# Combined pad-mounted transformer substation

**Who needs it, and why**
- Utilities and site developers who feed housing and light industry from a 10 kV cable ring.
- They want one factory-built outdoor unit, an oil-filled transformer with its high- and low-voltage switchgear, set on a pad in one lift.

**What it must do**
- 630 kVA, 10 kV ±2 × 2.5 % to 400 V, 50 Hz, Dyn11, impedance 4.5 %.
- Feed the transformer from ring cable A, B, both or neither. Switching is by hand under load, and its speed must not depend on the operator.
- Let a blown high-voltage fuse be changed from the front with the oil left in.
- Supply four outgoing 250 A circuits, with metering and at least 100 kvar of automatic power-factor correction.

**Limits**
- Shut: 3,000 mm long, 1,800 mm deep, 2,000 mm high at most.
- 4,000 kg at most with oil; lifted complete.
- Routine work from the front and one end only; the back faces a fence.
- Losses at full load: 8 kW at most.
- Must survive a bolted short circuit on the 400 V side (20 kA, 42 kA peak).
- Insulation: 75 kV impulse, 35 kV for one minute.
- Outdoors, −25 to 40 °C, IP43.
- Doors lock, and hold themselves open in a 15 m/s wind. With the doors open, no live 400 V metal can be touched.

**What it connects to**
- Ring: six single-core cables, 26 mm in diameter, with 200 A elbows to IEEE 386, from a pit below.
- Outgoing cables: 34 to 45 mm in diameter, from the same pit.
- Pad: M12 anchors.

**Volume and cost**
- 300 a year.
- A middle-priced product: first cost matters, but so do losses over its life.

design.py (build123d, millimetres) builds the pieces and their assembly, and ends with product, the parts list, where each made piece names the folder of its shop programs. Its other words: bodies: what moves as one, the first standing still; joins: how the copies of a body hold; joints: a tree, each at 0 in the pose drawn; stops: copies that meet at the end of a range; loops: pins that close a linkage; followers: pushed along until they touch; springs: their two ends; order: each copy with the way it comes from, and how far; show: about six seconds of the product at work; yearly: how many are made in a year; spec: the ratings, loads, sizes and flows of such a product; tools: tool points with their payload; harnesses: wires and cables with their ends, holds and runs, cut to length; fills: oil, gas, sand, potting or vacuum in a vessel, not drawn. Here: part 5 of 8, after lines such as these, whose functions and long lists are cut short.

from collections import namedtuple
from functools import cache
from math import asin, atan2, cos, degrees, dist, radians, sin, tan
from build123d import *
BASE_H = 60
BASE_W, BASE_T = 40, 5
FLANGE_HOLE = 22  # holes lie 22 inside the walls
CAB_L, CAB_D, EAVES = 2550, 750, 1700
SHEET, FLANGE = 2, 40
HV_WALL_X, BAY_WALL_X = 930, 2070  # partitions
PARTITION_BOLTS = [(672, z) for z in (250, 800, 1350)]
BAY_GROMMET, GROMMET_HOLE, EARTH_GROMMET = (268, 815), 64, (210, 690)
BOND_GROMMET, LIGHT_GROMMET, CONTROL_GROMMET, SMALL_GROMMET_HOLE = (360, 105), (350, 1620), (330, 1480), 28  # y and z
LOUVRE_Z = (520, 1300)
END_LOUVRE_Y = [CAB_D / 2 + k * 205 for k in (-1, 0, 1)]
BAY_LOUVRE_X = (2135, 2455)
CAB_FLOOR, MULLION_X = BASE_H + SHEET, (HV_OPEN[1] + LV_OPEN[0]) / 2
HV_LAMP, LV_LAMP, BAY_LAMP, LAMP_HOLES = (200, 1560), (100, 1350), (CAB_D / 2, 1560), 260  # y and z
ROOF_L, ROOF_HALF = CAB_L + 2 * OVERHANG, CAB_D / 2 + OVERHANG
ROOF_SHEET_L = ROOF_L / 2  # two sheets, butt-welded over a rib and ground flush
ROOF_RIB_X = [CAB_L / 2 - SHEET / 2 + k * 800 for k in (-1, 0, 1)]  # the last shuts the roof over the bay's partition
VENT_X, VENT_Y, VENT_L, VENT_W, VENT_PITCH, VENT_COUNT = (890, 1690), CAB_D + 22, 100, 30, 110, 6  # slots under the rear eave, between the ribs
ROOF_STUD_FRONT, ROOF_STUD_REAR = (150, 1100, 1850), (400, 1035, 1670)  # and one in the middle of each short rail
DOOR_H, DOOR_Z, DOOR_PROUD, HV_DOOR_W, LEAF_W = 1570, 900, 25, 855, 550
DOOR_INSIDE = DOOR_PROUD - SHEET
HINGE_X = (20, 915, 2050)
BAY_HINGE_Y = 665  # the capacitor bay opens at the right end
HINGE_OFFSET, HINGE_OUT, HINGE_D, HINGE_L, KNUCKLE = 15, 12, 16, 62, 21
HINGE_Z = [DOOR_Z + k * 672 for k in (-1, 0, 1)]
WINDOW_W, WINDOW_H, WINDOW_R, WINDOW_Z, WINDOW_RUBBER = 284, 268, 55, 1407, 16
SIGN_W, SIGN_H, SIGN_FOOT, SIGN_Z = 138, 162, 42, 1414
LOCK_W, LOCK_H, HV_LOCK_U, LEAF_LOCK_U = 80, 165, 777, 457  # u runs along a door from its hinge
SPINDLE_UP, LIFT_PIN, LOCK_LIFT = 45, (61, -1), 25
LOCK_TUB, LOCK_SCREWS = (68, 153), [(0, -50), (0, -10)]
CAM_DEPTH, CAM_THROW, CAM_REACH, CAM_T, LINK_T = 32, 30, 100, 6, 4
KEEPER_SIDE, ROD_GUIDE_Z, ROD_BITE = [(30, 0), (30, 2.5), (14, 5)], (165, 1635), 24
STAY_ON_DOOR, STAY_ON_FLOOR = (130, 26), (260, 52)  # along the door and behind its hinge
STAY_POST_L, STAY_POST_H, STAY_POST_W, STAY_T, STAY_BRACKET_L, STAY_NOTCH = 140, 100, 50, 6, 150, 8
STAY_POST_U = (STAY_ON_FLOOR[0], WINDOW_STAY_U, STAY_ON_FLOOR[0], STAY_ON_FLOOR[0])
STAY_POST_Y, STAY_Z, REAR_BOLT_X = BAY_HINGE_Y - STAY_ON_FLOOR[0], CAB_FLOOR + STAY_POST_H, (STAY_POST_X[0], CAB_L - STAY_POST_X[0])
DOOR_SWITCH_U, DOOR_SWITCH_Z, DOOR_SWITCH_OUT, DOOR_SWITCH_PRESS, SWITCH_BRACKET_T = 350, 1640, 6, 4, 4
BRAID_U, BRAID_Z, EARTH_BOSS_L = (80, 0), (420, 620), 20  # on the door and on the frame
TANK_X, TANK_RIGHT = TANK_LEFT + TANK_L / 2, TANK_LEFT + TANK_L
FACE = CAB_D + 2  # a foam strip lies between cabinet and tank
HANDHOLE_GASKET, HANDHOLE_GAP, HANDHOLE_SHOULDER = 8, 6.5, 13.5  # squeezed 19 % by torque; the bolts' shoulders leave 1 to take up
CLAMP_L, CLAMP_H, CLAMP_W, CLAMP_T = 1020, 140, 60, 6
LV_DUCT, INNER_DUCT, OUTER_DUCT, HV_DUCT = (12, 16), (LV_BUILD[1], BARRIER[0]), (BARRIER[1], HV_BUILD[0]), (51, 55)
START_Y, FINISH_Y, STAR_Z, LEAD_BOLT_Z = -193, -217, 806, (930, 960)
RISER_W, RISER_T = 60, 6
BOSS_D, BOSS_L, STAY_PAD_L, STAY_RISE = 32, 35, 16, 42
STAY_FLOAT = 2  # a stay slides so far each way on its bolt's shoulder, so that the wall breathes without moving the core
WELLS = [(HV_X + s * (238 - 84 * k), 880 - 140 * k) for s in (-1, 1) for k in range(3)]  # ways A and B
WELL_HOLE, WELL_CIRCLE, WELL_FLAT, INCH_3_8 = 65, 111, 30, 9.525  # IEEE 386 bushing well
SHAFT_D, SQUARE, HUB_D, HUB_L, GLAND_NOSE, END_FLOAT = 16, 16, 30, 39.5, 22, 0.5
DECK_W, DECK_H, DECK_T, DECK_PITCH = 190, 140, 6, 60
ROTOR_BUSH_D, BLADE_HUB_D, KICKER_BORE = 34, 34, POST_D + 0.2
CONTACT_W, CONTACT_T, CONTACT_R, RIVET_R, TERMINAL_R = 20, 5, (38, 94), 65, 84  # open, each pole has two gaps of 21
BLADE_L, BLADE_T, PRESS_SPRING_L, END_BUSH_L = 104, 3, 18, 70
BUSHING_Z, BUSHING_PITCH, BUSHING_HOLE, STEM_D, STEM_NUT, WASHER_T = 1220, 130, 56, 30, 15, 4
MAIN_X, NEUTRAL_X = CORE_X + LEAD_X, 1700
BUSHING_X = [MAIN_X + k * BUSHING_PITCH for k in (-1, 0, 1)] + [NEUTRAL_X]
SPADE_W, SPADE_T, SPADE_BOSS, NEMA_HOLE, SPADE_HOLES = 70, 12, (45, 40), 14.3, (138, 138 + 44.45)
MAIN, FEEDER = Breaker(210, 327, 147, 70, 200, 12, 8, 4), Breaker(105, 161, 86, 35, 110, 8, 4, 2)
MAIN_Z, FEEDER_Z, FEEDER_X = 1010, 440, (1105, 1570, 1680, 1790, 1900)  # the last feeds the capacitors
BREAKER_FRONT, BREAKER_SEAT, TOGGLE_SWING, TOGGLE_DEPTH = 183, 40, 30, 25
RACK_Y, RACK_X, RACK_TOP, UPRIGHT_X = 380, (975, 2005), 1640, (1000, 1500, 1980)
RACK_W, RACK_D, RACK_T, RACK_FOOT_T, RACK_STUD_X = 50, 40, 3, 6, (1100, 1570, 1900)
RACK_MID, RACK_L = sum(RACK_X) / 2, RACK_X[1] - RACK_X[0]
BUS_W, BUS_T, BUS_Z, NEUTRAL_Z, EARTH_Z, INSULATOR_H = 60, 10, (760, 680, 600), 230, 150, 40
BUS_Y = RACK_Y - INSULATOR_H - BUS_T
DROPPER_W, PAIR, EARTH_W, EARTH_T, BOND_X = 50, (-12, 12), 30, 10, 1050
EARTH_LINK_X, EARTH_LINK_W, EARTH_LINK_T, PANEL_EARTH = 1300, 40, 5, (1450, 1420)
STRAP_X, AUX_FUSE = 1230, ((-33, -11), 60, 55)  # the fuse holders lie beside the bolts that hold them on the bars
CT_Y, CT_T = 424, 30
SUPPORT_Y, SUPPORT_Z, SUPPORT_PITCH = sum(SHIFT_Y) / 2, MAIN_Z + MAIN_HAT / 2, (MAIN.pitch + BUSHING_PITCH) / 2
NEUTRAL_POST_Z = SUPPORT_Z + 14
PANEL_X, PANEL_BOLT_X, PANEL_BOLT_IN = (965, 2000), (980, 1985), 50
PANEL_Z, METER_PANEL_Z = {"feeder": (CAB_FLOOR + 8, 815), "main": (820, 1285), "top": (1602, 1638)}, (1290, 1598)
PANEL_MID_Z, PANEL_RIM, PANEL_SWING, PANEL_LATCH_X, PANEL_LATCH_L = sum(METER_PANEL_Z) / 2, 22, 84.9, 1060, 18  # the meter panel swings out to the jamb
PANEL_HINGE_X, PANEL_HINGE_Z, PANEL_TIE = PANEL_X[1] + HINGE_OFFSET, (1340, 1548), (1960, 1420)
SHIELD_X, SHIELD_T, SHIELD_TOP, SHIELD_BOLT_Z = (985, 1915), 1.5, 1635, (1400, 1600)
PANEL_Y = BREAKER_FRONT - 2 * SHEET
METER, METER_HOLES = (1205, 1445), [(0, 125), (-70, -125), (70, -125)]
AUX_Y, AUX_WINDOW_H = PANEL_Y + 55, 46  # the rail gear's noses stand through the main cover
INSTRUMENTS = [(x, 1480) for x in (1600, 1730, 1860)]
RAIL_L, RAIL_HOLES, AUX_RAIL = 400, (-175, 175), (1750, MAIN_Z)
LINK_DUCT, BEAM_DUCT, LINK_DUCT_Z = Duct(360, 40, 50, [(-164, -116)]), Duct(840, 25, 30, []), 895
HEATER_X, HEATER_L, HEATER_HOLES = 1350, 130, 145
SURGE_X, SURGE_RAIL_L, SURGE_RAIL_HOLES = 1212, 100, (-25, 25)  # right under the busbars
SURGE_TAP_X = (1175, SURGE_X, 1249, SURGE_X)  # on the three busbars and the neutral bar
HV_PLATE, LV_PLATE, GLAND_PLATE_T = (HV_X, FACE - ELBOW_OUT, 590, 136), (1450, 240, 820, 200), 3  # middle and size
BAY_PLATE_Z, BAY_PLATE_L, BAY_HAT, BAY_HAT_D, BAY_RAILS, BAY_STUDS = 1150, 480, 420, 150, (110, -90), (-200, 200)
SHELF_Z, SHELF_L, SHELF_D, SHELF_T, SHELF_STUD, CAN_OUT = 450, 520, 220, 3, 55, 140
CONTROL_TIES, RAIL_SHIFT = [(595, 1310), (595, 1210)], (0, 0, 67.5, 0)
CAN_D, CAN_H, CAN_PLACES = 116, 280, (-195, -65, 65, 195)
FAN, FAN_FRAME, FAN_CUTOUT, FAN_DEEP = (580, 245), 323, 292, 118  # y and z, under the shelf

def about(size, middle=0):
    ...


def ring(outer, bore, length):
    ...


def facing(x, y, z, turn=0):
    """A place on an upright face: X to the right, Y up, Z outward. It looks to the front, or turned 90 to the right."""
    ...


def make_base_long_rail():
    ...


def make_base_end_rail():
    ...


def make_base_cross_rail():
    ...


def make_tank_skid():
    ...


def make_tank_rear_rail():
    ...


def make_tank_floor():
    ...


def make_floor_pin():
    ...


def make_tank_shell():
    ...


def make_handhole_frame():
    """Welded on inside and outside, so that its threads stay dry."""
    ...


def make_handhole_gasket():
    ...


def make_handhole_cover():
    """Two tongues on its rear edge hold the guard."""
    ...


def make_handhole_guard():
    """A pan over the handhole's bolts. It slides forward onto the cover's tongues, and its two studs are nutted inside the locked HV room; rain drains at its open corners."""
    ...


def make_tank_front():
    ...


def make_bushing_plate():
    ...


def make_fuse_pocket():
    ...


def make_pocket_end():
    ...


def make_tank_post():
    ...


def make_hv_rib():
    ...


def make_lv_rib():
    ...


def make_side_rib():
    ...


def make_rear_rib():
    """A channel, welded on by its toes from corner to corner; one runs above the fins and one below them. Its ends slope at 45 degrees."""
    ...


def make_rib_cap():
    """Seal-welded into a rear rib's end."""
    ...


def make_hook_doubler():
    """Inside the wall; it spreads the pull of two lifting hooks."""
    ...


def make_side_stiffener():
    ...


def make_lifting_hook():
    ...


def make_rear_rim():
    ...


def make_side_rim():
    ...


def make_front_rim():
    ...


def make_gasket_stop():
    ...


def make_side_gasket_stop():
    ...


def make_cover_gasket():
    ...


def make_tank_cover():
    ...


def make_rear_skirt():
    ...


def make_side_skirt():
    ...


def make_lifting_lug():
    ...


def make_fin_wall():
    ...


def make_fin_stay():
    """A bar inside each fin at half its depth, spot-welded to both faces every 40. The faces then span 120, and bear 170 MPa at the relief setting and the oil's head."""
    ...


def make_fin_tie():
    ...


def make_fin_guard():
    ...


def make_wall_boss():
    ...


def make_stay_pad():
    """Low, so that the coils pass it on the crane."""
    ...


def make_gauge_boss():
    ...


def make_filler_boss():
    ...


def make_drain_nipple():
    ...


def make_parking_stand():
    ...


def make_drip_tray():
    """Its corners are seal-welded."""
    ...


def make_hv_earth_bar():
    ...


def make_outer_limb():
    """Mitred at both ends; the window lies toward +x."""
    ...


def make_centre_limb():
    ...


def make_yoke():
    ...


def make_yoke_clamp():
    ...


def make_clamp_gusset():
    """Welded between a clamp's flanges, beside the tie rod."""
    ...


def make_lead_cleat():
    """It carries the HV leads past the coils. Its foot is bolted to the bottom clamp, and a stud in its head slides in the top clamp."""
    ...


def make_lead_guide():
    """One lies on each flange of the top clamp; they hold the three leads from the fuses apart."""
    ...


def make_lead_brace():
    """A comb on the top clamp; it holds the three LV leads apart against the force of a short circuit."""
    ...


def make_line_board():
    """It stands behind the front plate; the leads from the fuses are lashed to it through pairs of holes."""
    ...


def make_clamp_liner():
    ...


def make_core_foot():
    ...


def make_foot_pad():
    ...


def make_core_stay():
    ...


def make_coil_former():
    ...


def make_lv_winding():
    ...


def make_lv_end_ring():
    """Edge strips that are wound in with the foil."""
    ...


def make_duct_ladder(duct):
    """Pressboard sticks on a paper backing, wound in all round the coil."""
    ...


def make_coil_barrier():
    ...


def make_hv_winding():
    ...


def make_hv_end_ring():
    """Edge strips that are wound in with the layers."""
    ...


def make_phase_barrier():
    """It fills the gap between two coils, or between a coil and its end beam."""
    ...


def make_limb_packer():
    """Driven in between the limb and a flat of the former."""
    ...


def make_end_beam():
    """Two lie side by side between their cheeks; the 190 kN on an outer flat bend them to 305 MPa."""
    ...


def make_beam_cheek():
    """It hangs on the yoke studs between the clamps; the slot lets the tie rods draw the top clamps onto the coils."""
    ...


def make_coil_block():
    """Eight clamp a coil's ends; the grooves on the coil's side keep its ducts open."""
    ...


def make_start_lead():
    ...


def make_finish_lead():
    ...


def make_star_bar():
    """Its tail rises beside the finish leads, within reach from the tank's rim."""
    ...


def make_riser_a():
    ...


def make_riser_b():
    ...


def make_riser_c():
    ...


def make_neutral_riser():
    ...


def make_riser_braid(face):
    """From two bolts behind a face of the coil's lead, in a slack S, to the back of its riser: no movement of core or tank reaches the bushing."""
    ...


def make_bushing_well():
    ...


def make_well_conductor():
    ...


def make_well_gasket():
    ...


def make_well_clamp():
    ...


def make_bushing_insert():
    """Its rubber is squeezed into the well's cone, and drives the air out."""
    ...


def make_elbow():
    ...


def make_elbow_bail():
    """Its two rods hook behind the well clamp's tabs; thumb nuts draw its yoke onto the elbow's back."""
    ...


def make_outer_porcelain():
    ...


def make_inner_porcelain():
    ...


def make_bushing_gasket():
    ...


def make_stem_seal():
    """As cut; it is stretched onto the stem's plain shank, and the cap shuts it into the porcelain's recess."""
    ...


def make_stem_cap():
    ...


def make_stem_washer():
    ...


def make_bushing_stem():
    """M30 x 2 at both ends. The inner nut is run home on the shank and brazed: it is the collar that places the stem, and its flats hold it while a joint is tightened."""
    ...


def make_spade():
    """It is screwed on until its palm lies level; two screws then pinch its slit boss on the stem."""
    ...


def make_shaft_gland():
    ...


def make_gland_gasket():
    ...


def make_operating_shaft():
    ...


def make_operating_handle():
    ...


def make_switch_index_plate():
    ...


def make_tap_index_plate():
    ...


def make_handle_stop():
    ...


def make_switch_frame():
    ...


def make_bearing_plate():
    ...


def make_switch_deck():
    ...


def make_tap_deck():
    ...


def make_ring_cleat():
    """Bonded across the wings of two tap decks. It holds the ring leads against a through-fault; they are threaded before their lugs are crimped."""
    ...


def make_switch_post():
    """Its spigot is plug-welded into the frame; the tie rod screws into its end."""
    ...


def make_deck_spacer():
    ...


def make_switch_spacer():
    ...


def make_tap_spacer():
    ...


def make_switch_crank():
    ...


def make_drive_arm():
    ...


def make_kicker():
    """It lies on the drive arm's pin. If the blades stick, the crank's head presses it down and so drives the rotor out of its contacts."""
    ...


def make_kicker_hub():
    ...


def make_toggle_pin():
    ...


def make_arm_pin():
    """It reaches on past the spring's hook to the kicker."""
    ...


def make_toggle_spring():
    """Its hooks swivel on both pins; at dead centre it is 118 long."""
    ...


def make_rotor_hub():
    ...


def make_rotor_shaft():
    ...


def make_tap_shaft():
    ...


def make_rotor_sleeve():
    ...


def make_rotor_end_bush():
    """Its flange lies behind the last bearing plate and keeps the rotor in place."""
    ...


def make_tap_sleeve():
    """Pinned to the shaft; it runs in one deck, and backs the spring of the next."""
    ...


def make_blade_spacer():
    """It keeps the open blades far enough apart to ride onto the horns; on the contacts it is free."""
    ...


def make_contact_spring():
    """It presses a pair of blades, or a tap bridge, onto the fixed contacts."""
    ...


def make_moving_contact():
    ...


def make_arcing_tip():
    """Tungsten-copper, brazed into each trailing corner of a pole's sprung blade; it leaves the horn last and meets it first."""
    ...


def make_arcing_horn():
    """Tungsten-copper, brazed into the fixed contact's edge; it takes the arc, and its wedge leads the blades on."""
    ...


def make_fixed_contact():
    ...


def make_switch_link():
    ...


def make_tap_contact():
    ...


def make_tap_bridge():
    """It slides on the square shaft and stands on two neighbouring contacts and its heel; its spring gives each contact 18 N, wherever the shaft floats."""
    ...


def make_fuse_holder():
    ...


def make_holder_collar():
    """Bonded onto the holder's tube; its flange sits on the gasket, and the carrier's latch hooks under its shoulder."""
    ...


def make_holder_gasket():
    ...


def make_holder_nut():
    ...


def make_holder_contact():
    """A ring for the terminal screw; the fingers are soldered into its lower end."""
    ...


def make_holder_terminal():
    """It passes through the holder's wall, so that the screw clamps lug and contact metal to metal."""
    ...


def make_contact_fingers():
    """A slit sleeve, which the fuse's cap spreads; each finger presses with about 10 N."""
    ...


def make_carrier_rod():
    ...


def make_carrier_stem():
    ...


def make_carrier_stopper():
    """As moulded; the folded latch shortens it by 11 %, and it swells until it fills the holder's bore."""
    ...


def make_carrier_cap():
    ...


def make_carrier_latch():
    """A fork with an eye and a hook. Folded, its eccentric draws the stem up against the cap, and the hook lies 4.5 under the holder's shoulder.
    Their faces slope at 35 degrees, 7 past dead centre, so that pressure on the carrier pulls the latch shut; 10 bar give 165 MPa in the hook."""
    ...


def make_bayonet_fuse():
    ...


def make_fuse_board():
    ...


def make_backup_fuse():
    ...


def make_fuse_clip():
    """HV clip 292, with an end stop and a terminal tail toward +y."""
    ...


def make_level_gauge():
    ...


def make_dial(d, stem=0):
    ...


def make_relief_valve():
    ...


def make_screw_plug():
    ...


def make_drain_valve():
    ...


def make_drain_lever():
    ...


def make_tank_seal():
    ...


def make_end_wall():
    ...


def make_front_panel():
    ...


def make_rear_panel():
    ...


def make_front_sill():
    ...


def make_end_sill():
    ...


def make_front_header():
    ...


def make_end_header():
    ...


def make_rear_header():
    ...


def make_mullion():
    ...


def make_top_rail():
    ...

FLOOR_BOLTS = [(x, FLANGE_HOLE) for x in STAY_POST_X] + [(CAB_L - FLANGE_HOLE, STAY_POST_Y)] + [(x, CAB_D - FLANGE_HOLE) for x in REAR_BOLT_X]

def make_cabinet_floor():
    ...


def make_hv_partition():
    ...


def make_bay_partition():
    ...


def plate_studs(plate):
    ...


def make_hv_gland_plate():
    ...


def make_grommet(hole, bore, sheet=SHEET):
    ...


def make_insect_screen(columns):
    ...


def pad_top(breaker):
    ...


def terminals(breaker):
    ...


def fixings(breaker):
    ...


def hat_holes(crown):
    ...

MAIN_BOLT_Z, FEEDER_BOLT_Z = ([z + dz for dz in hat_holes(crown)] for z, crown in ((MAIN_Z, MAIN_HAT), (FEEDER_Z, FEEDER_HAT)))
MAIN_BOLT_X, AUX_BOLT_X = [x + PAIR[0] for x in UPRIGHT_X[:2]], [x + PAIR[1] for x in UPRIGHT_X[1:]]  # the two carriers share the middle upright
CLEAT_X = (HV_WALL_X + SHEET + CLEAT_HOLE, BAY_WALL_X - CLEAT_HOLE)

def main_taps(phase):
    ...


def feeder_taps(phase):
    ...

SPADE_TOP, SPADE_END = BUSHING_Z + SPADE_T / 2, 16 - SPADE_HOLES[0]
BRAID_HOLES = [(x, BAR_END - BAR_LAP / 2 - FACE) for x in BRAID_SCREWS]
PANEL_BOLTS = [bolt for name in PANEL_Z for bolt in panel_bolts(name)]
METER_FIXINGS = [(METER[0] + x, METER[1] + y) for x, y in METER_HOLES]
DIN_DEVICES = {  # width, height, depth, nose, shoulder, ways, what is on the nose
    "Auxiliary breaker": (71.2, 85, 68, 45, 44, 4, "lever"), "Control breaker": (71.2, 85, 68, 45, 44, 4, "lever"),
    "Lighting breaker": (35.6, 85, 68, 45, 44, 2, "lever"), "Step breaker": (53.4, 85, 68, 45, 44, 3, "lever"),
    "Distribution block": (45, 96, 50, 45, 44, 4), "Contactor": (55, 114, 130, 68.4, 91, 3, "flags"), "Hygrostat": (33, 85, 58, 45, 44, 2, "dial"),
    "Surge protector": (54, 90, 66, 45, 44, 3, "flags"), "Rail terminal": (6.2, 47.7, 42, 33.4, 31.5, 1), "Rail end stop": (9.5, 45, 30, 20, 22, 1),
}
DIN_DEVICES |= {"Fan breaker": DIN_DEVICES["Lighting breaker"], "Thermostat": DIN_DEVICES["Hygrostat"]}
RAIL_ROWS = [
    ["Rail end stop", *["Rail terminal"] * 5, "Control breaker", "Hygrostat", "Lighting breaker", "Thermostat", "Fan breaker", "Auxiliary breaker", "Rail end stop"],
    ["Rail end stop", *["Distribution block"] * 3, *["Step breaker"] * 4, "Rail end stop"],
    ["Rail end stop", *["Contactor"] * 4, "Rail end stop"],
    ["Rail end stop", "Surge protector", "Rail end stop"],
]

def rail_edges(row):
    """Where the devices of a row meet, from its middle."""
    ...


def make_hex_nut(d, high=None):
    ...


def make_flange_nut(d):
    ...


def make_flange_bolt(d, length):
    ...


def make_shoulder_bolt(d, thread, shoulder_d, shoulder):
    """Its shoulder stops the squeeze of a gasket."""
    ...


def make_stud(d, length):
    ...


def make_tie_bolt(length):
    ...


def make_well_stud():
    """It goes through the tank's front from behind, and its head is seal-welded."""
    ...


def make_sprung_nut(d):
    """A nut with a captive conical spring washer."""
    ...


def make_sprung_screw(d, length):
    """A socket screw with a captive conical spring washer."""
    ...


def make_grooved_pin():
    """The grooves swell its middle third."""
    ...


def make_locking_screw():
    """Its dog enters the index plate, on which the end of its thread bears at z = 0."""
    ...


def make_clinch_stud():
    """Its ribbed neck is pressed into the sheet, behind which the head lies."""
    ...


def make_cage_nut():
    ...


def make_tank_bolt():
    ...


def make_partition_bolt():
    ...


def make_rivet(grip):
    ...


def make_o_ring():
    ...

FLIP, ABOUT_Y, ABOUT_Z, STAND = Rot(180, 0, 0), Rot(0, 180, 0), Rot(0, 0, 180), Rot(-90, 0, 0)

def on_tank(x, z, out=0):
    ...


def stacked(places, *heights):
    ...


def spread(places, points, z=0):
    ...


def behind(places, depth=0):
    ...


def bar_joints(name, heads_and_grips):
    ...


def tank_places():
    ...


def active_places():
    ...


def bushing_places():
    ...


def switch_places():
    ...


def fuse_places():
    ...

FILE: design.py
def cabinet_places():
    end, middle = Pos(CAB_L, CAB_D / 2) * Rot(0, 0, 90), Pos(CAB_L / 2, CAB_D / 2, EAVES)
    rails = [Pos(0, CAB_D / 2, EAVES) * Rot(0, 0, -90), Pos((TANK_RIGHT + CAB_L) / 2, CAB_D, EAVES) * ABOUT_Z]
    roof_studs = [Pos(x, FLANGE_HOLE, EAVES) for x in ROOF_STUD_FRONT] + [Pos(x, CAB_D - FLANGE_HOLE, EAVES) for x in ROOF_STUD_REAR]
    roof_studs += spread(rails + stacked([end], EAVES), [(0, FLANGE_HOLE)])
    floor_studs = [Pos(plate[0] + x, plate[1] + y, CAB_FLOOR) for plate in (HV_PLATE, LV_PLATE) for x, y in plate_studs(plate)]
    hv_glands = [Pos(x, HV_PLATE[1], CAB_FLOOR + GLAND_PLATE_T) for x, z in WELLS]
    lv_glands = [Pos(x, LV_PLATE[1], CAB_FLOOR + GLAND_PLATE_T) for x in FEEDER_X[:4]]
    lamps = [facing(HV_WALL_X, *HV_LAMP, -90), facing(HV_WALL_X + SHEET, *LV_LAMP, 90) * Rot(0, 0, 90), facing(BAY_WALL_X + SHEET, *BAY_LAMP, 90)]
    lamp_holes = spread(lamps, [(x, 0) for x in about(LAMP_HOLES)])
    return {
        "Cabinet floor": [Pos(0, 0, BASE_H)],
        "End wall": [Pos(0, 0, BASE_H)],
        "Front panel": [Pos(CAB_L, 0, BASE_H)],
        "Rear panel": [Pos(CAB_L, CAB_D, BASE_H)],
        "Front sill": [Pos(0, 0, BASE_H)],
        "End sill": stacked([end], BASE_H),
        "Mullion": [Pos(MULLION_X, 0, BASE_H)],
        "Front header": [Pos(0, 0, EAVES)],
        "End header": stacked([end], EAVES),
        "Rear header": [Pos(TANK_X, CAB_D, EAVES)],
        "Top rail": rails,
        "HV partition": [Pos(HV_WALL_X, 0, CAB_FLOOR)],
        "Bay partition": [Pos(BAY_WALL_X, 0, CAB_FLOOR)],
        "HV insect screen": [facing(SHEET, CAB_D / 2, z, 90) for z in LOUVRE_Z],
        "Bay insect screen": [facing(sum(BAY_LOUVRE_X) / 2, y, z, turn) for y, turn in ((SHEET, 180), (CAB_D - SHEET, 0)) for z in LOUVRE_Z],
        "Earth grommet": [Pos(*EARTH_GROMMET, BASE_H)],
        "Partition bolt": [facing(HV_WALL_X, y, z, -90) for y, z in PARTITION_BOLTS],
        "Bay grommet": [facing(BAY_WALL_X, *BAY_GROMMET, 90)],
        "Small grommet": [facing(HV_WALL_X, *BOND_GROMMET, 90), facing(HV_WALL_X, *LIGHT_GROMMET, 90), facing(BAY_WALL_X, *CONTROL_GROMMET, 90)],
        "HV gland plate": [Pos(*HV_PLATE[:2], CAB_FLOOR)],
        "LV gland plate": [Pos(*LV_PLATE[:2], CAB_FLOOR)],
        "Plate stud": stacked(floor_studs, -SHEET),
        "Plate nut": stacked(floor_studs, GLAND_PLATE_T),
        "HV cable grommet": stacked(hv_glands, -GLAND_PLATE_T),
        "LV cable gland": lv_glands,
        "LV gland locknut": behind(lv_glands, GLAND_PLATE_T),
        "Lamp": lamps,
        "Lamp screw": stacked(lamp_holes, 4),
        "Lamp clinch nut": behind(lamp_holes, SHEET),
        "Roof": [middle * Pos(x, 0) for x in about(ROOF_SHEET_L)],
        "Roof gable": [middle * Rot(0, 0, turn) * Pos(-ROOF_L / 2, 0) for turn in (0, 180)],
        "Roof soffit": [middle * Pos(0, -ROOF_HALF)],
        "Rear soffit": [middle * ABOUT_Z * Pos(0, -ROOF_HALF)],
        "Eave screen": [Pos(x, VENT_Y, EAVES + SHEET) for x in VENT_X],
        "Filter fan": [facing(BAY_WALL_X + SHEET, *FAN, 90)],
        "Roof rib": [Pos(x, CAB_D / 2, EAVES) for x in ROOF_RIB_X],
        "Roof stud": behind(roof_studs),
        "Roof nut": behind(roof_studs, SHEET),
    }


Door = namedtuple("Door", "name leaf wall hand width lock stiffeners earth jamb header")

DOORS = [
    Door("HV door", "HV door-1", facing(HINGE_X[0], 0, 0), 1, HV_DOOR_W, HV_LOCK_U, (280, 600), "End wall-1", "Mullion-1", "Front header-1"),
    Door("window leaf", "Window leaf-1", facing(HINGE_X[1], 0, 0), 1, LEAF_W, None, (485,), "HV partition-1", None, None),
    Door("LV door", "Lock leaf-1", facing(HINGE_X[2], 0, 0), -1, LEAF_W, LEAF_LOCK_U, (260,), "Front panel-1", None, "Front header-1"),
    Door("bay door", "Lock leaf-2", facing(CAB_L, BAY_HINGE_Y, 0, 90), -1, LEAF_W, LEAF_LOCK_U, (260,), "Rear panel-1", "Front panel-1", "End header-1"),
]
LOCKED = [door for door in DOORS if door.lock]
PANEL_HINGES, PANEL_LATCH = [facing(PANEL_HINGE_X, PANEL_Y + SHEET - HINGE_OUT, z) for z in PANEL_HINGE_Z], facing(PANEL_LATCH_X, PANEL_Y, PANEL_MID_Z)


def on_door(door, u, z, out):
    return door.wall * Pos(door.hand * u, z, out)


def door_places():
    middle = lambda door, z=DOOR_Z, out=DOOR_PROUD: on_door(door, HINGE_OFFSET + door.width / 2, z, out)
    handed = lambda door: Rot(0, 0, 90 - 90 * door.hand)
    hinges = [on_door(door, 0, z, HINGE_OUT) for door in DOORS for z in HINGE_Z]
    locks = [on_door(door, door.lock, DOOR_Z, DOOR_PROUD) for door in LOCKED]
    cams = spread(locks, [(0, SPINDLE_UP)], -CAM_DEPTH)
    guides = behind([on_door(door, door.lock, z, DOOR_INSIDE) for door in LOCKED for z in ROD_GUIDE_Z])
    stay_pins = [[on_door(door, u, STAY_Z, HINGE_OUT - v).position for u, v in (STAY_ON_DOOR, (post, STAY_ON_FLOOR[1]))] for door, post in zip(DOORS, STAY_POST_U)]
    posts = [on_door(door, u, CAB_FLOOR, -SHEET) * STAND for door, u in zip(DOORS, STAY_POST_U)]
    post_bolts, rear_bolts = spread(posts, [(0, FLANGE_HOLE - SHEET)]), [Pos(x, y, CAB_FLOOR) * ABOUT_Z for x, y in FLOOR_BOLTS[len(DOORS):]]
    switches = [on_door(door, DOOR_SWITCH_U, DOOR_SWITCH_Z, DOOR_SWITCH_OUT) * Rot(90, 0, 0) for door in LOCKED]
    earths = behind([on_door(door, u, z, out) for u, z, out in zip(BRAID_U, BRAID_Z, (DOOR_INSIDE, -SHEET)) for door in DOORS])
    earths[4:6] = [facing(x + SHEET, FLANGE, BRAID_Z[1], 90) for x in (0, HV_WALL_X)]  # where the post is narrow, the boss is on the wall beside it
    window = [middle(DOORS[1], WINDOW_Z, DOOR_PROUD - SHEET / 2)]
    return {
        "HV door": [middle(DOORS[0])],
        "Window leaf": [middle(DOORS[1])],
        "Lock leaf": [middle(door) for door in DOORS[2:]],
        "Window rubber": window,
        "Window pane": window,
        "Window retainer": behind(window, SHEET / 2),
        "Warning sign": [middle(door, SIGN_Z) for door in LOCKED[:2]],
        "Door stiffener": [on_door(door, u, DOOR_Z, DOOR_INSIDE) * FLIP for door in DOORS for u in door.stiffeners],
        "Closing strip": [on_door(DOORS[1], HINGE_OFFSET + LEAF_W, DOOR_Z, 0)],
        "HV door seal": [middle(DOORS[0], out=DOOR_INSIDE)],
        "Window leaf seal": [middle(DOORS[1], out=DOOR_INSIDE)],
        "Leaf seal": [middle(door, out=DOOR_INSIDE) for door in DOORS[2:]],
        "Hinge frame half": hinges + PANEL_HINGES,
        "Hinge door half": [on_door(door, 0, z, HINGE_OUT) * handed(door) for door in DOORS for z in HINGE_Z] + [hinge * ABOUT_Z for hinge in PANEL_HINGES],
        "Hinge screw": [on_door(door, HINGE_OFFSET + SHEET, z, HINGE_OUT) * Rot(0, 90 * door.hand, 0) for door in DOORS for z in HINGE_Z]
        + [hinge * Pos(-HINGE_OFFSET - SHEET, 0) * Rot(0, -90, 0) for hinge in PANEL_HINGES],
        "Hinge nut": [nut for row, wall in ((hinges, SHEET), (PANEL_HINGES, RACK_T)) for nut in behind(spread(row, [(0, -KNUCKLE), (0, KNUCKLE)]), HINGE_OUT + wall)],
        "Lock case": locks,
        "Lock clamp": locks,
        "Lock screw": behind(spread(locks, LOCK_SCREWS), 22),
        "Lock spindle": spread(locks, [(0, SPINDLE_UP)]),
        "Lock handle": locks,
        "Lock cam": [cam * handed(door) for cam, door in zip(cams, LOCKED)],
        "Cam bolt": behind(cams, CAM_T) + behind([PANEL_LATCH], PANEL_LATCH_L + LINK_T),
        "Cam keeper": behind([on_door(door, door.width + 7.5, DOOR_Z + SPINDLE_UP, -SHEET) for door in DOORS if door.jamb]),
        "Lower lock rod": [cam * ABOUT_Z * Pos(0, CAM_THROW, (LINK_T + 1) / 2) for cam in cams],
        "Upper lock rod": [cam * Pos(0, CAM_THROW, (LINK_T + 1) / 2) for cam in cams],
        "Rod pivot screw": spread(cams, [(0, -CAM_THROW), (0, CAM_THROW)]),
        "Rod guide": guides,
        "Rod guide screw": stacked(guides, DOOR_PROUD),
        "Stay bracket": [on_door(door, STAY_ON_DOOR[0], STAY_Z, DOOR_INSIDE) for door in DOORS],
        "Door stay": [Plane(a, x_dir=b - a, z_dir=(0, 0, 1)).location for a, b in stay_pins],
        "Stay post": posts,
        "Stay post bolt": stacked(post_bolts, STAY_T),
        "Floor bolt": rear_bolts,
        "Base nut": behind(post_bolts + rear_bolts, SHEET + BASE_T),
        "Stay pivot screw": [Pos(a) for a, b in stay_pins],
        "Stay washer": [Pos(b) * Pos(0, 0, LINK_T) for a, b in stay_pins],
        "Stay post screw": [Pos(b) for a, b in stay_pins],
        "Door switch bracket": [on_door(door, DOOR_SWITCH_U, DOOR_SWITCH_Z, 0) for door in LOCKED],
        "Door switch": switches,
        "Door switch plunger": spread(switches, [(0, -DOOR_SWITCH_PRESS)]),
        "Door switch screw": spread(switches, [(-10, 0), (10, 0)], 30),
        "Earth boss": earths,
        "Braid bolt": stacked(earths, EARTH_BOSS_L),
    }


def lv_places():
    rack_y, bay = RACK_Y + RACK_D / 2, lambda z: facing(BAY_WALL_X + SHEET, CAB_D / 2, z, 90)
    main, feeders = [facing(MAIN_X, BREAKER_FRONT + MAIN.d, MAIN_Z)], [facing(x, BREAKER_FRONT + FEEDER.d, FEEDER_Z) for x in FEEDER_X]
    breaker_holes = spread(main, fixings(MAIN)) + spread(feeders, fixings(FEEDER))
    posts = [facing(x, RACK_Y, z) for z in (*BUS_Z, NEUTRAL_Z) for x in UPRIGHT_X]
    rack_bolts = [facing(x, RACK_Y - RACK_T, z) for z in MAIN_BOLT_Z for x in MAIN_BOLT_X + AUX_BOLT_X]
    rack_bolts += [facing(x, RACK_Y - RACK_T, z) for z in FEEDER_BOLT_Z for x in UPRIGHT_X]
    rack_bolts += [facing(x, RACK_Y - SHIELD_T, z) for z in SHIELD_BOLT_Z for x in UPRIGHT_X[:2]]
    rack_studs, cleats = [Pos(x, rack_y, CAB_FLOOR) for x in RACK_STUD_X], [Pos(x, rack_y, RACK_TOP) for x in CLEAT_X]
    transformers = [facing(x, CT_Y, SPADE_TOP + BUS_T / 2 + 0.25) for x in BUSHING_X[:3]]
    spades, support = [Pos(x, FACE, SPADE_TOP) for x in BUSHING_X], Pos(MAIN_X, SUPPORT_Y, SUPPORT_Z)
    neutral_post = [facing(NEUTRAL_X, RACK_Y, NEUTRAL_POST_Z, 180)]
    meter_holes = [facing(x, PANEL_Y, z) for x, z in METER_FIXINGS]
    panel_earth = behind([facing(PANEL_EARTH[0], PANEL_Y, PANEL_EARTH[1])])
    latch = [PANEL_LATCH]
    heater = facing(HEATER_X, BREAKER_FRONT + FEEDER.d, FEEDER_Z)
    rails = [facing(AUX_RAIL[0], AUX_Y, AUX_RAIL[1])] + spread([bay(BAY_PLATE_Z)], [(0, y) for y in BAY_RAILS], BAY_HAT_D)
    surge_rail = [facing(SURGE_X, BREAKER_FRONT + FEEDER.d, FEEDER_Z)]
    rail_holes = spread(rails, [(x, 0) for x in RAIL_HOLES]) + spread(surge_rail, [(x, 0) for x in SURGE_RAIL_HOLES])
    carrier_studs = spread([bay(BAY_PLATE_Z)], [(x, y) for x in BAY_STUDS for y in hat_holes(BAY_HAT)])
    shelf_studs = spread([bay(SHELF_Z)], [(x, SHELF_STUD) for x in BAY_STUDS])
    cans = [bay(SHELF_Z) * Pos(x, 0, CAN_OUT) * STAND for x in CAN_PLACES]
    bar_bolts = [(facing(x, BUS_Y - BUS_T, z), 2 * BUS_T) for k, z in enumerate(BUS_Z) for x in main_taps(k)]
    bar_bolts += [(facing(NEUTRAL_X + dx, BUS_Y, NEUTRAL_Z), 2 * BUS_T) for dx in PAIR]
    earth_grip = EARTH_T + EARTH_LINK_T
    bar_bolts += [(facing(EARTH_LINK_X, BUS_Y, NEUTRAL_Z), BUS_T + EARTH_LINK_T), (facing(EARTH_LINK_X, RACK_Y - earth_grip, EARTH_Z), earth_grip)]
    places = {
        "Rack foot": [Pos(RACK_MID, rack_y, CAB_FLOOR)],
        "Rack upright": [Pos(x, RACK_Y, CAB_FLOOR + RACK_FOOT_T) for x in UPRIGHT_X],
        "Rack beam": [Pos(RACK_MID, rack_y, RACK_TOP)],
        "Rack cleat": [Pos(HV_WALL_X + SHEET, rack_y, RACK_TOP), Pos(BAY_WALL_X, rack_y, RACK_TOP) * ABOUT_Z],
        "Cleat bolt": stacked(cleats, RACK_T),
        "Cleat nut": behind(cleats, RACK_T),
        "Rack stud": stacked(rack_studs, -SHEET),
        "Rack foot nut": stacked(rack_studs, RACK_FOOT_T),
        "Main carrier": [facing(sum(MAIN_BOLT_X) / 2, RACK_Y, MAIN_Z)],
        "Auxiliary carrier": [facing(sum(AUX_BOLT_X) / 2, RACK_Y, MAIN_Z)],
        "Feeder carrier": [facing(RACK_MID, RACK_Y, FEEDER_Z)],
        "Rack bolt": rack_bolts,
        "Busbar insulator": posts + neutral_post,
        "Auxiliary fuse": stacked(posts[2:9:3], INSULATOR_H + BUS_T),
        "Busbar bolt": [post * Pos(0, 0, INSULATOR_H + BUS_T + (SHEET if k in range(2, 9, 3) else 0)) for k, post in enumerate(posts + neutral_post)],
        "Neutral bar": [facing(RACK_MID, BUS_Y, NEUTRAL_Z)],
        "LV earth bar": [facing(RACK_MID, RACK_Y - EARTH_T, EARTH_Z)],
        "Earth bar bolt": [facing(x, RACK_Y - EARTH_T, EARTH_Z) for x in UPRIGHT_X],
        "Bond bolt": [facing(BOND_X, RACK_Y - EARTH_T, EARTH_Z)],
        "Earth link": [Pos(EARTH_LINK_X, BUS_Y, EARTH_Z)],
        "Neutral drop": [Pos(NEUTRAL_X, FACE, SPADE_TOP)],
        **{f"Busbar {p}": [facing(RACK_MID, BUS_Y, z)] for p, z in zip("ABC", BUS_Z)},
        **{f"Main dropper {p}": [Pos(sum(main_taps(k)) / 2, BUS_Y, BUS_Z[k])] for k, p in enumerate("ABC")},
        **{f"Feeder dropper {p}": [Pos(x, BUS_Y, BUS_Z[k]) for x in feeder_taps(k)] for k, p in enumerate("ABC")},
        **{f"Incoming bar {p}": [Pos(x, FACE, SPADE_TOP)] for p, x in zip("ABC", BUSHING_X)},
        **bar_joints("Bar", bar_bolts),
        "Dropper screw": [facing(x, BUS_Y - RISER_T, z) for k, z in enumerate(BUS_Z) for x in feeder_taps(k)]
        + [facing(x, BUS_Y, z) for x, z in zip(SURGE_TAP_X, (*BUS_Z, NEUTRAL_Z))],
        "Earth strap": [Pos(STRAP_X, RACK_Y, EARTH_Z)],
        "Strap screw": [on_tank(STRAP_X, EARTH_Z, BOSS_L + EARTH_LINK_T)],
        **bar_joints("Strap", [(facing(STRAP_X, RACK_Y - EARTH_T, EARTH_Z), earth_grip)]),
        **bar_joints("Spade", [(Pos(x, FACE - out, SPADE_TOP + BUS_T), BUS_T + SPADE_T) for x in BUSHING_X for out in SPADE_HOLES]),
        "Spade braid": spades,
        "Link screw": spread(spades, BRAID_HOLES, 2 * BUS_T),
        "Bar support": [support],
        "Support bolt": behind(spread([support], [(x, 0) for x in about(SUPPORT_PITCH)]), RACK_T),
        "Support screw": [Pos(MAIN_X + k * SUPPORT_PITCH, SUPPORT_Y, SPADE_TOP + BUS_T) for k in (-1, 0, 1)],
        "Neutral insulator nut": behind(neutral_post, RACK_T),
        "Main breaker": main,
        "Main breaker pads": main,
        "Main breaker toggle": [place * Rot(-TOGGLE_SWING / 2, 0, 0) for place in stacked(main, MAIN.d - TOGGLE_DEPTH)],
        "Main terminal screw": spread(main, terminals(MAIN), pad_top(MAIN) + BUS_T),
        "Feeder breaker": feeders,
        "Feeder breaker pads": feeders,
        "Feeder breaker toggle": [place * Rot(-TOGGLE_SWING / 2, 0, 0) for place in stacked(feeders, FEEDER.d - TOGGLE_DEPTH)],
        "Feeder terminal screw": spread(feeders, terminals(FEEDER)[:3], pad_top(FEEDER) + RISER_T) + spread(feeders, terminals(FEEDER)[3:], pad_top(FEEDER)),
        "Breaker screw": stacked(breaker_holes, BREAKER_SEAT),
        "Current transformer": transformers,
        "Transformer screw": [place * Pos(x, BUS_T / 2 - 0.25 + 16, -7) * STAND for place in transformers for x in about(40)],
        "Left cover rail": [Pos(HV_WALL_X + SHEET, PANEL_Y + SHEET, DOOR_Z)],
        "Right cover rail": [Pos(BAY_WALL_X, PANEL_Y + SHEET, DOOR_Z)],
        "Panel bolt": [facing(x, PANEL_Y, z) for x, z in PANEL_BOLTS],
        **{piece: [facing(PANEL_X[0], PANEL_Y, low)] for piece, (low, high) in zip(("Feeder cover", "Main cover", "Top cover"), PANEL_Z.values())},
        "Meter panel": [facing(PANEL_X[0], PANEL_Y, METER_PANEL_Z[0])],
        **dict.fromkeys(("Panel latch", "Panel latch insert", "Panel latch cam"), latch),
        "Panel latch nut": behind(latch, SHEET),
        "Meter shield": [Pos(0, RACK_Y, METER_PANEL_Z[0])],
        "Panel earth stud": panel_earth,
        "Panel earth nut": stacked(panel_earth, SHEET),
        "Energy meter": [facing(METER[0], PANEL_Y, METER[1])],
        "Meter screw": stacked(meter_holes, 4),
        "Meter clinch nut": behind(meter_holes, SHEET),
        **{piece: [facing(x, PANEL_Y, z)] for piece, (x, z) in zip(("Voltmeter", "Power analyser", "Capacitor controller"), INSTRUMENTS)},
        "Bay carrier": [bay(BAY_PLATE_Z)],
        "Capacitor shelf": [bay(SHELF_Z)],
        "Bay stud": stacked(carrier_studs + shelf_studs, -SHEET),
        "Bay nut": stacked(carrier_studs, RACK_T) + stacked(shelf_studs, SHELF_T),
        "Capacitor": cans,
        "Capacitor nut": behind(cans, SHELF_T),
        "Heater": [heater],
        "Heater screw": spread([heater], [(x, 0) for x in about(HEATER_HOLES)], 4),
        "Link duct": [rails[0] * Pos(0, LINK_DUCT_Z - AUX_RAIL[1])],
        "Beam duct": [facing(RACK_MID, rack_y - RACK_W / 2, RACK_TOP + RACK_D / 2)],
        "DIN rail": rails,
        "Surge rail": surge_rail,
        "Rail screw": stacked(rail_holes, 1),
    }
    for rail, row, shift in zip(rails + surge_rail, RAIL_ROWS, RAIL_SHIFT):
        for name, left in zip(row, rail_edges(row)):
            places.setdefault(name, []).append(rail * Pos(shift + left + DIN_DEVICES[name][0] / 2, 0, 2))
    return places


PLACES = tank_places() | active_places() | bushing_places() | switch_places() | fuse_places() | cabinet_places() | door_places() | lv_places()


def placed(name, piece):
    return [place * piece for place in PLACES[name]]


if __name__ == "__main__":
    assembly = Compound(children=[
        *placed("Base long rail", make_base_long_rail()),  # Base long rail
        *placed("Base end rail", make_base_end_rail()),  # Base end rail
        *placed("Base cross rail", make_base_cross_rail()),  # Base cross rail
        *placed("Base nut", make_cage_nut()),  # Base nut
        *placed("Tank skid", make_tank_skid()),  # Tank skid
        *placed("Tank rear rail", make_tank_rear_rail()),  # Tank rear rail
        *placed("Tank floor", make_tank_floor()),  # Tank floor
        *placed("Floor pin", make_floor_pin()),  # Floor pin
        *placed("Tank shell", make_tank_shell()),  # Tank shell
        *placed("Tank front", make_tank_front()),  # Tank front
        *placed("Bushing plate", make_bushing_plate()),  # Bushing plate
        *placed("Fuse pocket", make_fuse_pocket()),  # Fuse pocket
        *placed("Pocket end", make_pocket_end()),  # Pocket end
        *placed("Tank post", make_tank_post()),  # Tank post
        *placed("HV rib", make_hv_rib()),  # HV rib
        *placed("LV rib", make_lv_rib()),  # LV rib
        *placed("Side rib", make_side_rib()),  # Side rib
        *placed("Rear rib", make_rear_rib()),  # Rear rib
        *placed("Rib cap", make_rib_cap()),  # Rib cap
        *placed("Hook doubler", make_hook_doubler()),  # Hook doubler
        *placed("Side stiffener", make_side_stiffener()),  # Side stiffener
        *placed("Lifting hook", make_lifting_hook()),  # Lifting hook
        *placed("Rear rim", make_rear_rim()),  # Rear rim
        *placed("Side rim", make_side_rim()),  # Side rim
        *placed("Front rim", make_front_rim()),  # Front rim
        *placed("Gasket stop", make_gasket_stop()),  # Gasket stop
        *placed("Side gasket stop", make_side_gasket_stop()),  # Side gasket stop
        *placed("Handhole frame", make_handhole_frame()),  # Handhole frame
        *placed("Handhole gasket", make_handhole_gasket()),  # Handhole gasket
        *placed("Handhole cover", make_handhole_cover()),  # Handhole cover
        *placed("Handhole bolt", make_shoulder_bolt(10, 14, 13, HANDHOLE_SHOULDER)),  # Handhole bolt
        *placed("Handhole guard", make_handhole_guard()),  # Handhole guard
        *placed("Guard stud", make_clinch_stud()),  # Guard stud
        *placed("Guard nut", make_flange_nut(8)),  # Guard nut
        *placed("Fin wall", make_fin_wall()),  # Fin wall
        *placed("Fin stay", make_fin_stay()),  # Fin stay
        *placed("Fin tie", make_fin_tie()),  # Fin tie
        *placed("Fin guard", make_fin_guard()),  # Fin guard
        *placed("Wall boss", make_wall_boss()),  # Wall boss
        *placed("Stay pad", make_stay_pad()),  # Stay pad
        *placed("Gauge boss", make_gauge_boss()),  # Gauge boss
        *placed("Filler boss", make_filler_boss()),  # Filler boss
        *placed("Drain nipple", make_drain_nipple()),  # Drain nipple
        *placed("Parking stand", make_parking_stand()),  # Parking stand
        *placed("Drip tray", make_drip_tray()),  # Drip tray
        *placed("Tank seal", make_tank_seal()),  # Tank seal
        *placed("Tank bolt", make_tank_bolt()),  # Tank bolt
        *placed("Cover gasket", make_cover_gasket()),  # Cover gasket
        *placed("Tank cover", make_tank_cover()),  # Tank cover
        *placed("Rear skirt", make_rear_skirt()),  # Rear skirt
        *placed("Side skirt", make_side_skirt()),  # Side skirt
        *placed("Cover lug", make_lifting_lug()),  # Cover lug
        *placed("Rim bolt", make_flange_bolt(10, 25)),  # Rim bolt
        *placed("Cover bolt", make_flange_bolt(10, 25)),  # Cover bolt
        *placed("Level gauge", make_level_gauge()),  # Level gauge
        *placed("Level gauge nut", make_hex_nut(12)),  # Level gauge nut
        *placed("Thermometer", make_dial(80, 120)),  # Thermometer
        *placed("Pressure gauge", make_dial(63)),  # Pressure gauge
        *placed("Relief valve", make_relief_valve()),  # Relief valve
        *placed("Screw plug", make_screw_plug()),  # Screw plug
        *placed("Drain valve", make_drain_valve()),  # Drain valve
        *placed("Drain lever", make_drain_lever()),  # Drain lever
        *placed("HV earth bar", make_hv_earth_bar()),  # HV earth bar
        *placed("Earth bolt", make_flange_bolt(12, 30)),  # Earth bolt
        *placed("Screen bolt", make_flange_bolt(8, 12)),  # Screen bolt
        *placed("Outer limb", make_outer_limb()),  # Outer limb
        *placed("Centre limb", make_centre_limb()),  # Centre limb
        *placed("Yoke", make_yoke()),  # Yoke
        *placed("Yoke clamp", make_yoke_clamp()),  # Yoke clamp
        *placed("Clamp liner", make_clamp_liner()),  # Clamp liner
        *placed("Core lug", make_lifting_lug()),  # Core lug
        *placed("Clamp gusset", make_clamp_gusset()),  # Clamp gusset
        *placed("Yoke stud", make_stud(20, 310)),  # Yoke stud
        *placed("Yoke nut", make_sprung_nut(20)),  # Yoke nut
        *placed("Core tie rod", make_stud(16, 810)),  # Core tie rod
        *placed("Core tie nut", make_sprung_nut(16)),  # Core tie nut
        *placed("Core foot", make_core_foot()),  # Core foot
        *placed("Foot pad", make_foot_pad()),  # Foot pad
        *placed("Foot bolt", make_flange_bolt(12, 30)),  # Foot bolt
        *placed("Foot nut", make_flange_nut(12)),  # Foot nut
        *placed("Core stay", make_core_stay()),  # Core stay
        *placed("Core stay bolt", make_flange_bolt(12, 25)),  # Core stay bolt
        *placed("Stay pad bolt", make_shoulder_bolt(12, 14, 16, CLAMP_T + 2 * STAY_FLOAT)),  # Stay pad bolt
        *placed("Core stay nut", make_flange_nut(12)),  # Core stay nut
        *placed("Coil former", make_coil_former()),  # Coil former
        *placed("LV winding", make_lv_winding()),  # LV winding
        *placed("LV end ring", make_lv_end_ring()),  # LV end ring
        *placed("LV duct ladder", make_duct_ladder(LV_DUCT)),  # LV duct ladder
        *placed("Inner duct ladder", make_duct_ladder(INNER_DUCT)),  # Inner duct ladder
        *placed("Outer duct ladder", make_duct_ladder(OUTER_DUCT)),  # Outer duct ladder
        *placed("HV duct ladder", make_duct_ladder(HV_DUCT)),  # HV duct ladder
        *placed("Coil barrier", make_coil_barrier()),  # Coil barrier
        *placed("HV winding", make_hv_winding()),  # HV winding
        *placed("HV end ring", make_hv_end_ring()),  # HV end ring
        *placed("Phase barrier", make_phase_barrier()),  # Phase barrier
        *placed("Limb packer", make_limb_packer()),  # Limb packer
        *placed("End beam", make_end_beam()),  # End beam
        *placed("Beam cheek", make_beam_cheek()),  # Beam cheek
        *placed("Coil block", make_coil_block()),  # Coil block
        *placed("Start lead", make_start_lead()),  # Start lead
        *placed("Finish lead", make_finish_lead()),  # Finish lead
        *placed("Star bar", make_star_bar()),  # Star bar
        *placed("Lead cleat", make_lead_cleat()),  # Lead cleat
        *placed("Lead guide", make_lead_guide()),  # Lead guide
        *placed("Lead brace", make_lead_brace()),  # Lead brace
        *placed("Brace bolt", make_flange_bolt(5, 25)),  # Brace bolt
        *placed("Lead cleat bolt", make_flange_bolt(8, 25)),  # Lead cleat bolt
        *placed("Lead cleat stud", make_stud(8, 40)),  # Lead cleat stud
        *placed("Lead guide bolt", make_flange_bolt(5, 25)),  # Lead guide bolt
        *placed("Riser A", make_riser_a()),  # Riser A
        *placed("Riser B", make_riser_b()),  # Riser B
        *placed("Riser C", make_riser_c()),  # Riser C
        *placed("Neutral riser", make_neutral_riser()),  # Neutral riser
        *placed("Riser braid", make_riser_braid(FINISH_Y)),  # Riser braid
        *placed("Neutral braid", make_riser_braid(START_Y + RISER_T)),  # Neutral braid
        *placed("Riser bolt", make_flange_bolt(10, 30)),  # Riser bolt
        *placed("Riser nut", make_sprung_nut(10)),  # Riser nut
        *placed("Well stud", make_well_stud()),  # Well stud
        *placed("Well gasket", make_well_gasket()),  # Well gasket
        *placed("Bushing well", make_bushing_well()),  # Bushing well
        *placed("Well conductor", make_well_conductor()),  # Well conductor
        *placed("Well clamp", make_well_clamp()),  # Well clamp
        *placed("Well clamp nut", make_hex_nut(INCH_3_8)),  # Well clamp nut
        *placed("Well terminal nut", make_sprung_nut(10)),  # Well terminal nut
        *placed("Bushing insert", make_bushing_insert()),  # Bushing insert
        *placed("Elbow", make_elbow()),  # Elbow
        *placed("Elbow bail", make_elbow_bail()),  # Elbow bail
        *placed("Bushing stem", make_bushing_stem()),  # Bushing stem
        *placed("Outer porcelain", make_outer_porcelain()),  # Outer porcelain
        *placed("Inner porcelain", make_inner_porcelain()),  # Inner porcelain
        *placed("Bushing gasket", make_bushing_gasket()),  # Bushing gasket
        *placed("Stem seal", make_stem_seal()),  # Stem seal
        *placed("Stem cap", make_stem_cap()),  # Stem cap
        *placed("Stem washer", make_stem_washer()),  # Stem washer
        *placed("Stem nut", make_hex_nut(30)),  # Stem nut
        *placed("Stem lock nut", make_sprung_nut(STEM_D)),  # Stem lock nut
        *placed("Spade", make_spade()),  # Spade
        *placed("Pinch screw", make_sprung_screw(8, 45)),  # Pinch screw
        *placed("Shaft gland", make_shaft_gland()),  # Shaft gland
        *placed("Gland gasket", make_gland_gasket()),  # Gland gasket
        *placed("Gland nut", make_hex_nut(30)),  # Gland nut
        *placed("Switch frame", make_switch_frame()),  # Switch frame
        *placed("Operating shaft", make_operating_shaft()),  # Operating shaft
        *placed("Shaft O-ring", make_o_ring()),  # Shaft O-ring
        *placed("Operating handle", make_operating_handle()),  # Operating handle
        *placed("Handle bolt", make_flange_bolt(6, 10)),  # Handle bolt
        *placed("Switch index plate", make_switch_index_plate()),  # Switch index plate
        *placed("Tap index plate", make_tap_index_plate()),  # Tap index plate
        *placed("Handle stop", make_handle_stop()),  # Handle stop
        *placed("Tap locking screw", make_locking_screw()),  # Tap locking screw

        *placed("Switch crank", make_switch_crank()),  # Switch crank
        *placed("Drive arm", make_drive_arm()),  # Drive arm
        *placed("Toggle pin", make_toggle_pin()),  # Toggle pin
        *placed("Arm pin", make_arm_pin()),  # Arm pin
        *placed("Kicker", make_kicker()),  # Kicker
        *placed("Kicker hub", make_kicker_hub()),  # Kicker hub
        *placed("Rotor bush", ring(ROTOR_BUSH_D, HUB_D + 0.1, DECK_T)),  # Rotor bush
        *placed("Toggle spring", make_toggle_spring()),  # Toggle spring
        *placed("Rotor hub", make_rotor_hub()),  # Rotor hub
        *placed("Rotor shaft", make_rotor_shaft()),  # Rotor shaft
        *placed("Tap shaft", make_tap_shaft()),  # Tap shaft
        *placed("Rotor pin", make_grooved_pin()),  # Rotor pin
        *placed("Rotor sleeve", make_rotor_sleeve()),  # Rotor sleeve
        *placed("Rotor end bush", make_rotor_end_bush()),  # Rotor end bush
        *placed("Contact spring", make_contact_spring()),  # Contact spring
        *placed("Moving contact", make_moving_contact()),  # Moving contact
        *placed("Blade spacer", make_blade_spacer()),  # Blade spacer
        *placed("Switch tie rod", make_tie_bolt(300)),  # Switch tie rod
        *placed("Tap tie rod", make_tie_bolt(205)),  # Tap tie rod
        *placed("Switch post", make_switch_post()),  # Switch post
        *placed("Bearing plate", make_bearing_plate()),  # Bearing plate
        *placed("Switch spacer", make_switch_spacer()),  # Switch spacer
        *placed("Tap spacer", make_tap_spacer()),  # Tap spacer
        *placed("Deck spacer", make_deck_spacer()),  # Deck spacer
        *placed("Switch deck", make_switch_deck()),  # Switch deck
        *placed("Fixed contact", make_fixed_contact()),  # Fixed contact
        *placed("Arcing horn", make_arcing_horn()),  # Arcing horn
        *placed("Arcing tip", make_arcing_tip()),  # Arcing tip
        *placed("Contact rivet", make_rivet(CONTACT_T + DECK_T)),  # Contact rivet
        *placed("Switch link", make_switch_link()),  # Switch link
        *placed("Contact bolt", make_flange_bolt(8, 25)),  # Contact bolt
        *placed("Contact nut", make_sprung_nut(8)),  # Contact nut
        *placed("Tap deck", make_tap_deck()),  # Tap deck
        *placed("Ring cleat", make_ring_cleat()),  # Ring cleat
        *placed("Tap contact", make_tap_contact()),  # Tap contact
        *placed("Tap nut", make_sprung_nut(8)),  # Tap nut
        *placed("Tap bridge", make_tap_bridge()),  # Tap bridge
        *placed("Bridge heel", make_rivet(BLADE_T)),  # Bridge heel
        *placed("Tap spring", make_contact_spring()),  # Tap spring
        *placed("Tap thrust washer", ring(HUB_D, SHAFT_D + 0.2, END_FLOAT)),  # Tap thrust washer
        *placed("Tap pin", make_stud(5, HUB_D)),  # Tap pin
        *placed("Tap sleeve", make_tap_sleeve()),  # Tap sleeve
        *placed("Fuse holder", make_fuse_holder()),  # Fuse holder
        *placed("Holder collar", make_holder_collar()),  # Holder collar
        *placed("Holder gasket", make_holder_gasket()),  # Holder gasket
        *placed("Holder nut", make_holder_nut()),  # Holder nut
        *placed("Holder contact", make_holder_contact()),  # Holder contact
        *placed("Contact fingers", make_contact_fingers()),  # Contact fingers
        *placed("Holder terminal", make_holder_terminal()),  # Holder terminal
        *placed("Holder screw", make_sprung_screw(6, 16)),  # Holder screw
        *placed("Carrier rod", make_carrier_rod()),  # Carrier rod
        *placed("Carrier stem", make_carrier_stem()),  # Carrier stem
        *placed("Carrier stopper", make_carrier_stopper()),  # Carrier stopper
        *placed("Carrier cap", make_carrier_cap()),  # Carrier cap
        *placed("Carrier latch", make_carrier_latch()),  # Carrier latch
        *placed("Latch pin", make_grooved_pin()),  # Latch pin
        *placed("Bayonet fuse", make_bayonet_fuse()),  # Bayonet fuse
        *placed("Fuse board", make_fuse_board()),  # Fuse board
        *placed("Board bolt", make_flange_bolt(12, 30)),  # Board bolt
        *placed("Line board", make_line_board()),  # Line board
        *placed("Line board bolt", make_flange_bolt(12, 30)),  # Line board bolt
        *placed("Fuse clip", make_fuse_clip()),  # Fuse clip
        *placed("Clip bolt", make_flange_bolt(8, 25)),  # Clip bolt
        *placed("Clip nut", make_sprung_nut(8)),  # Clip nut
        *placed("Backup fuse", make_backup_fuse()),  # Backup fuse
        *placed("Cabinet floor", make_cabinet_floor()),  # Cabinet floor
        *placed("End wall", make_end_wall()),  # End wall
        *placed("Front panel", make_front_panel()),  # Front panel
        *placed("Rear panel", make_rear_panel()),  # Rear panel
        *placed("Front sill", make_front_sill()),  # Front sill
        *placed("End sill", make_end_sill()),  # End sill
        *placed("Mullion", make_mullion()),  # Mullion
        *placed("Front header", make_front_header()),  # Front header
        *placed("End header", make_end_header()),  # End header
        *placed("Rear header", make_rear_header()),  # Rear header
        *placed("Top rail", make_top_rail()),  # Top rail
        *placed("HV partition", make_hv_partition()),  # HV partition
        *placed("Bay partition", make_bay_partition()),  # Bay partition
        *placed("HV insect screen", make_insect_screen(END_LOUVRE_Y)),  # HV insect screen
        *placed("Bay insect screen", make_insect_screen(BAY_LOUVRE_X)),  # Bay insect screen
        *placed("Floor bolt", make_flange_bolt(10, 20)),  # Floor bolt
        *placed("Partition bolt", make_partition_bolt()),  # Partition bolt
        *placed("Bay grommet", make_grommet(GROMMET_HOLE, 54)),  # Bay grommet
        *placed("Small grommet", make_grommet(SMALL_GROMMET_HOLE, 22)),  # Small grommet
        *placed("Earth grommet", make_grommet(SMALL_GROMMET_HOLE, 15)),  # Earth grommet
        *placed("HV gland plate", make_hv_gland_plate()),  # HV gland plate
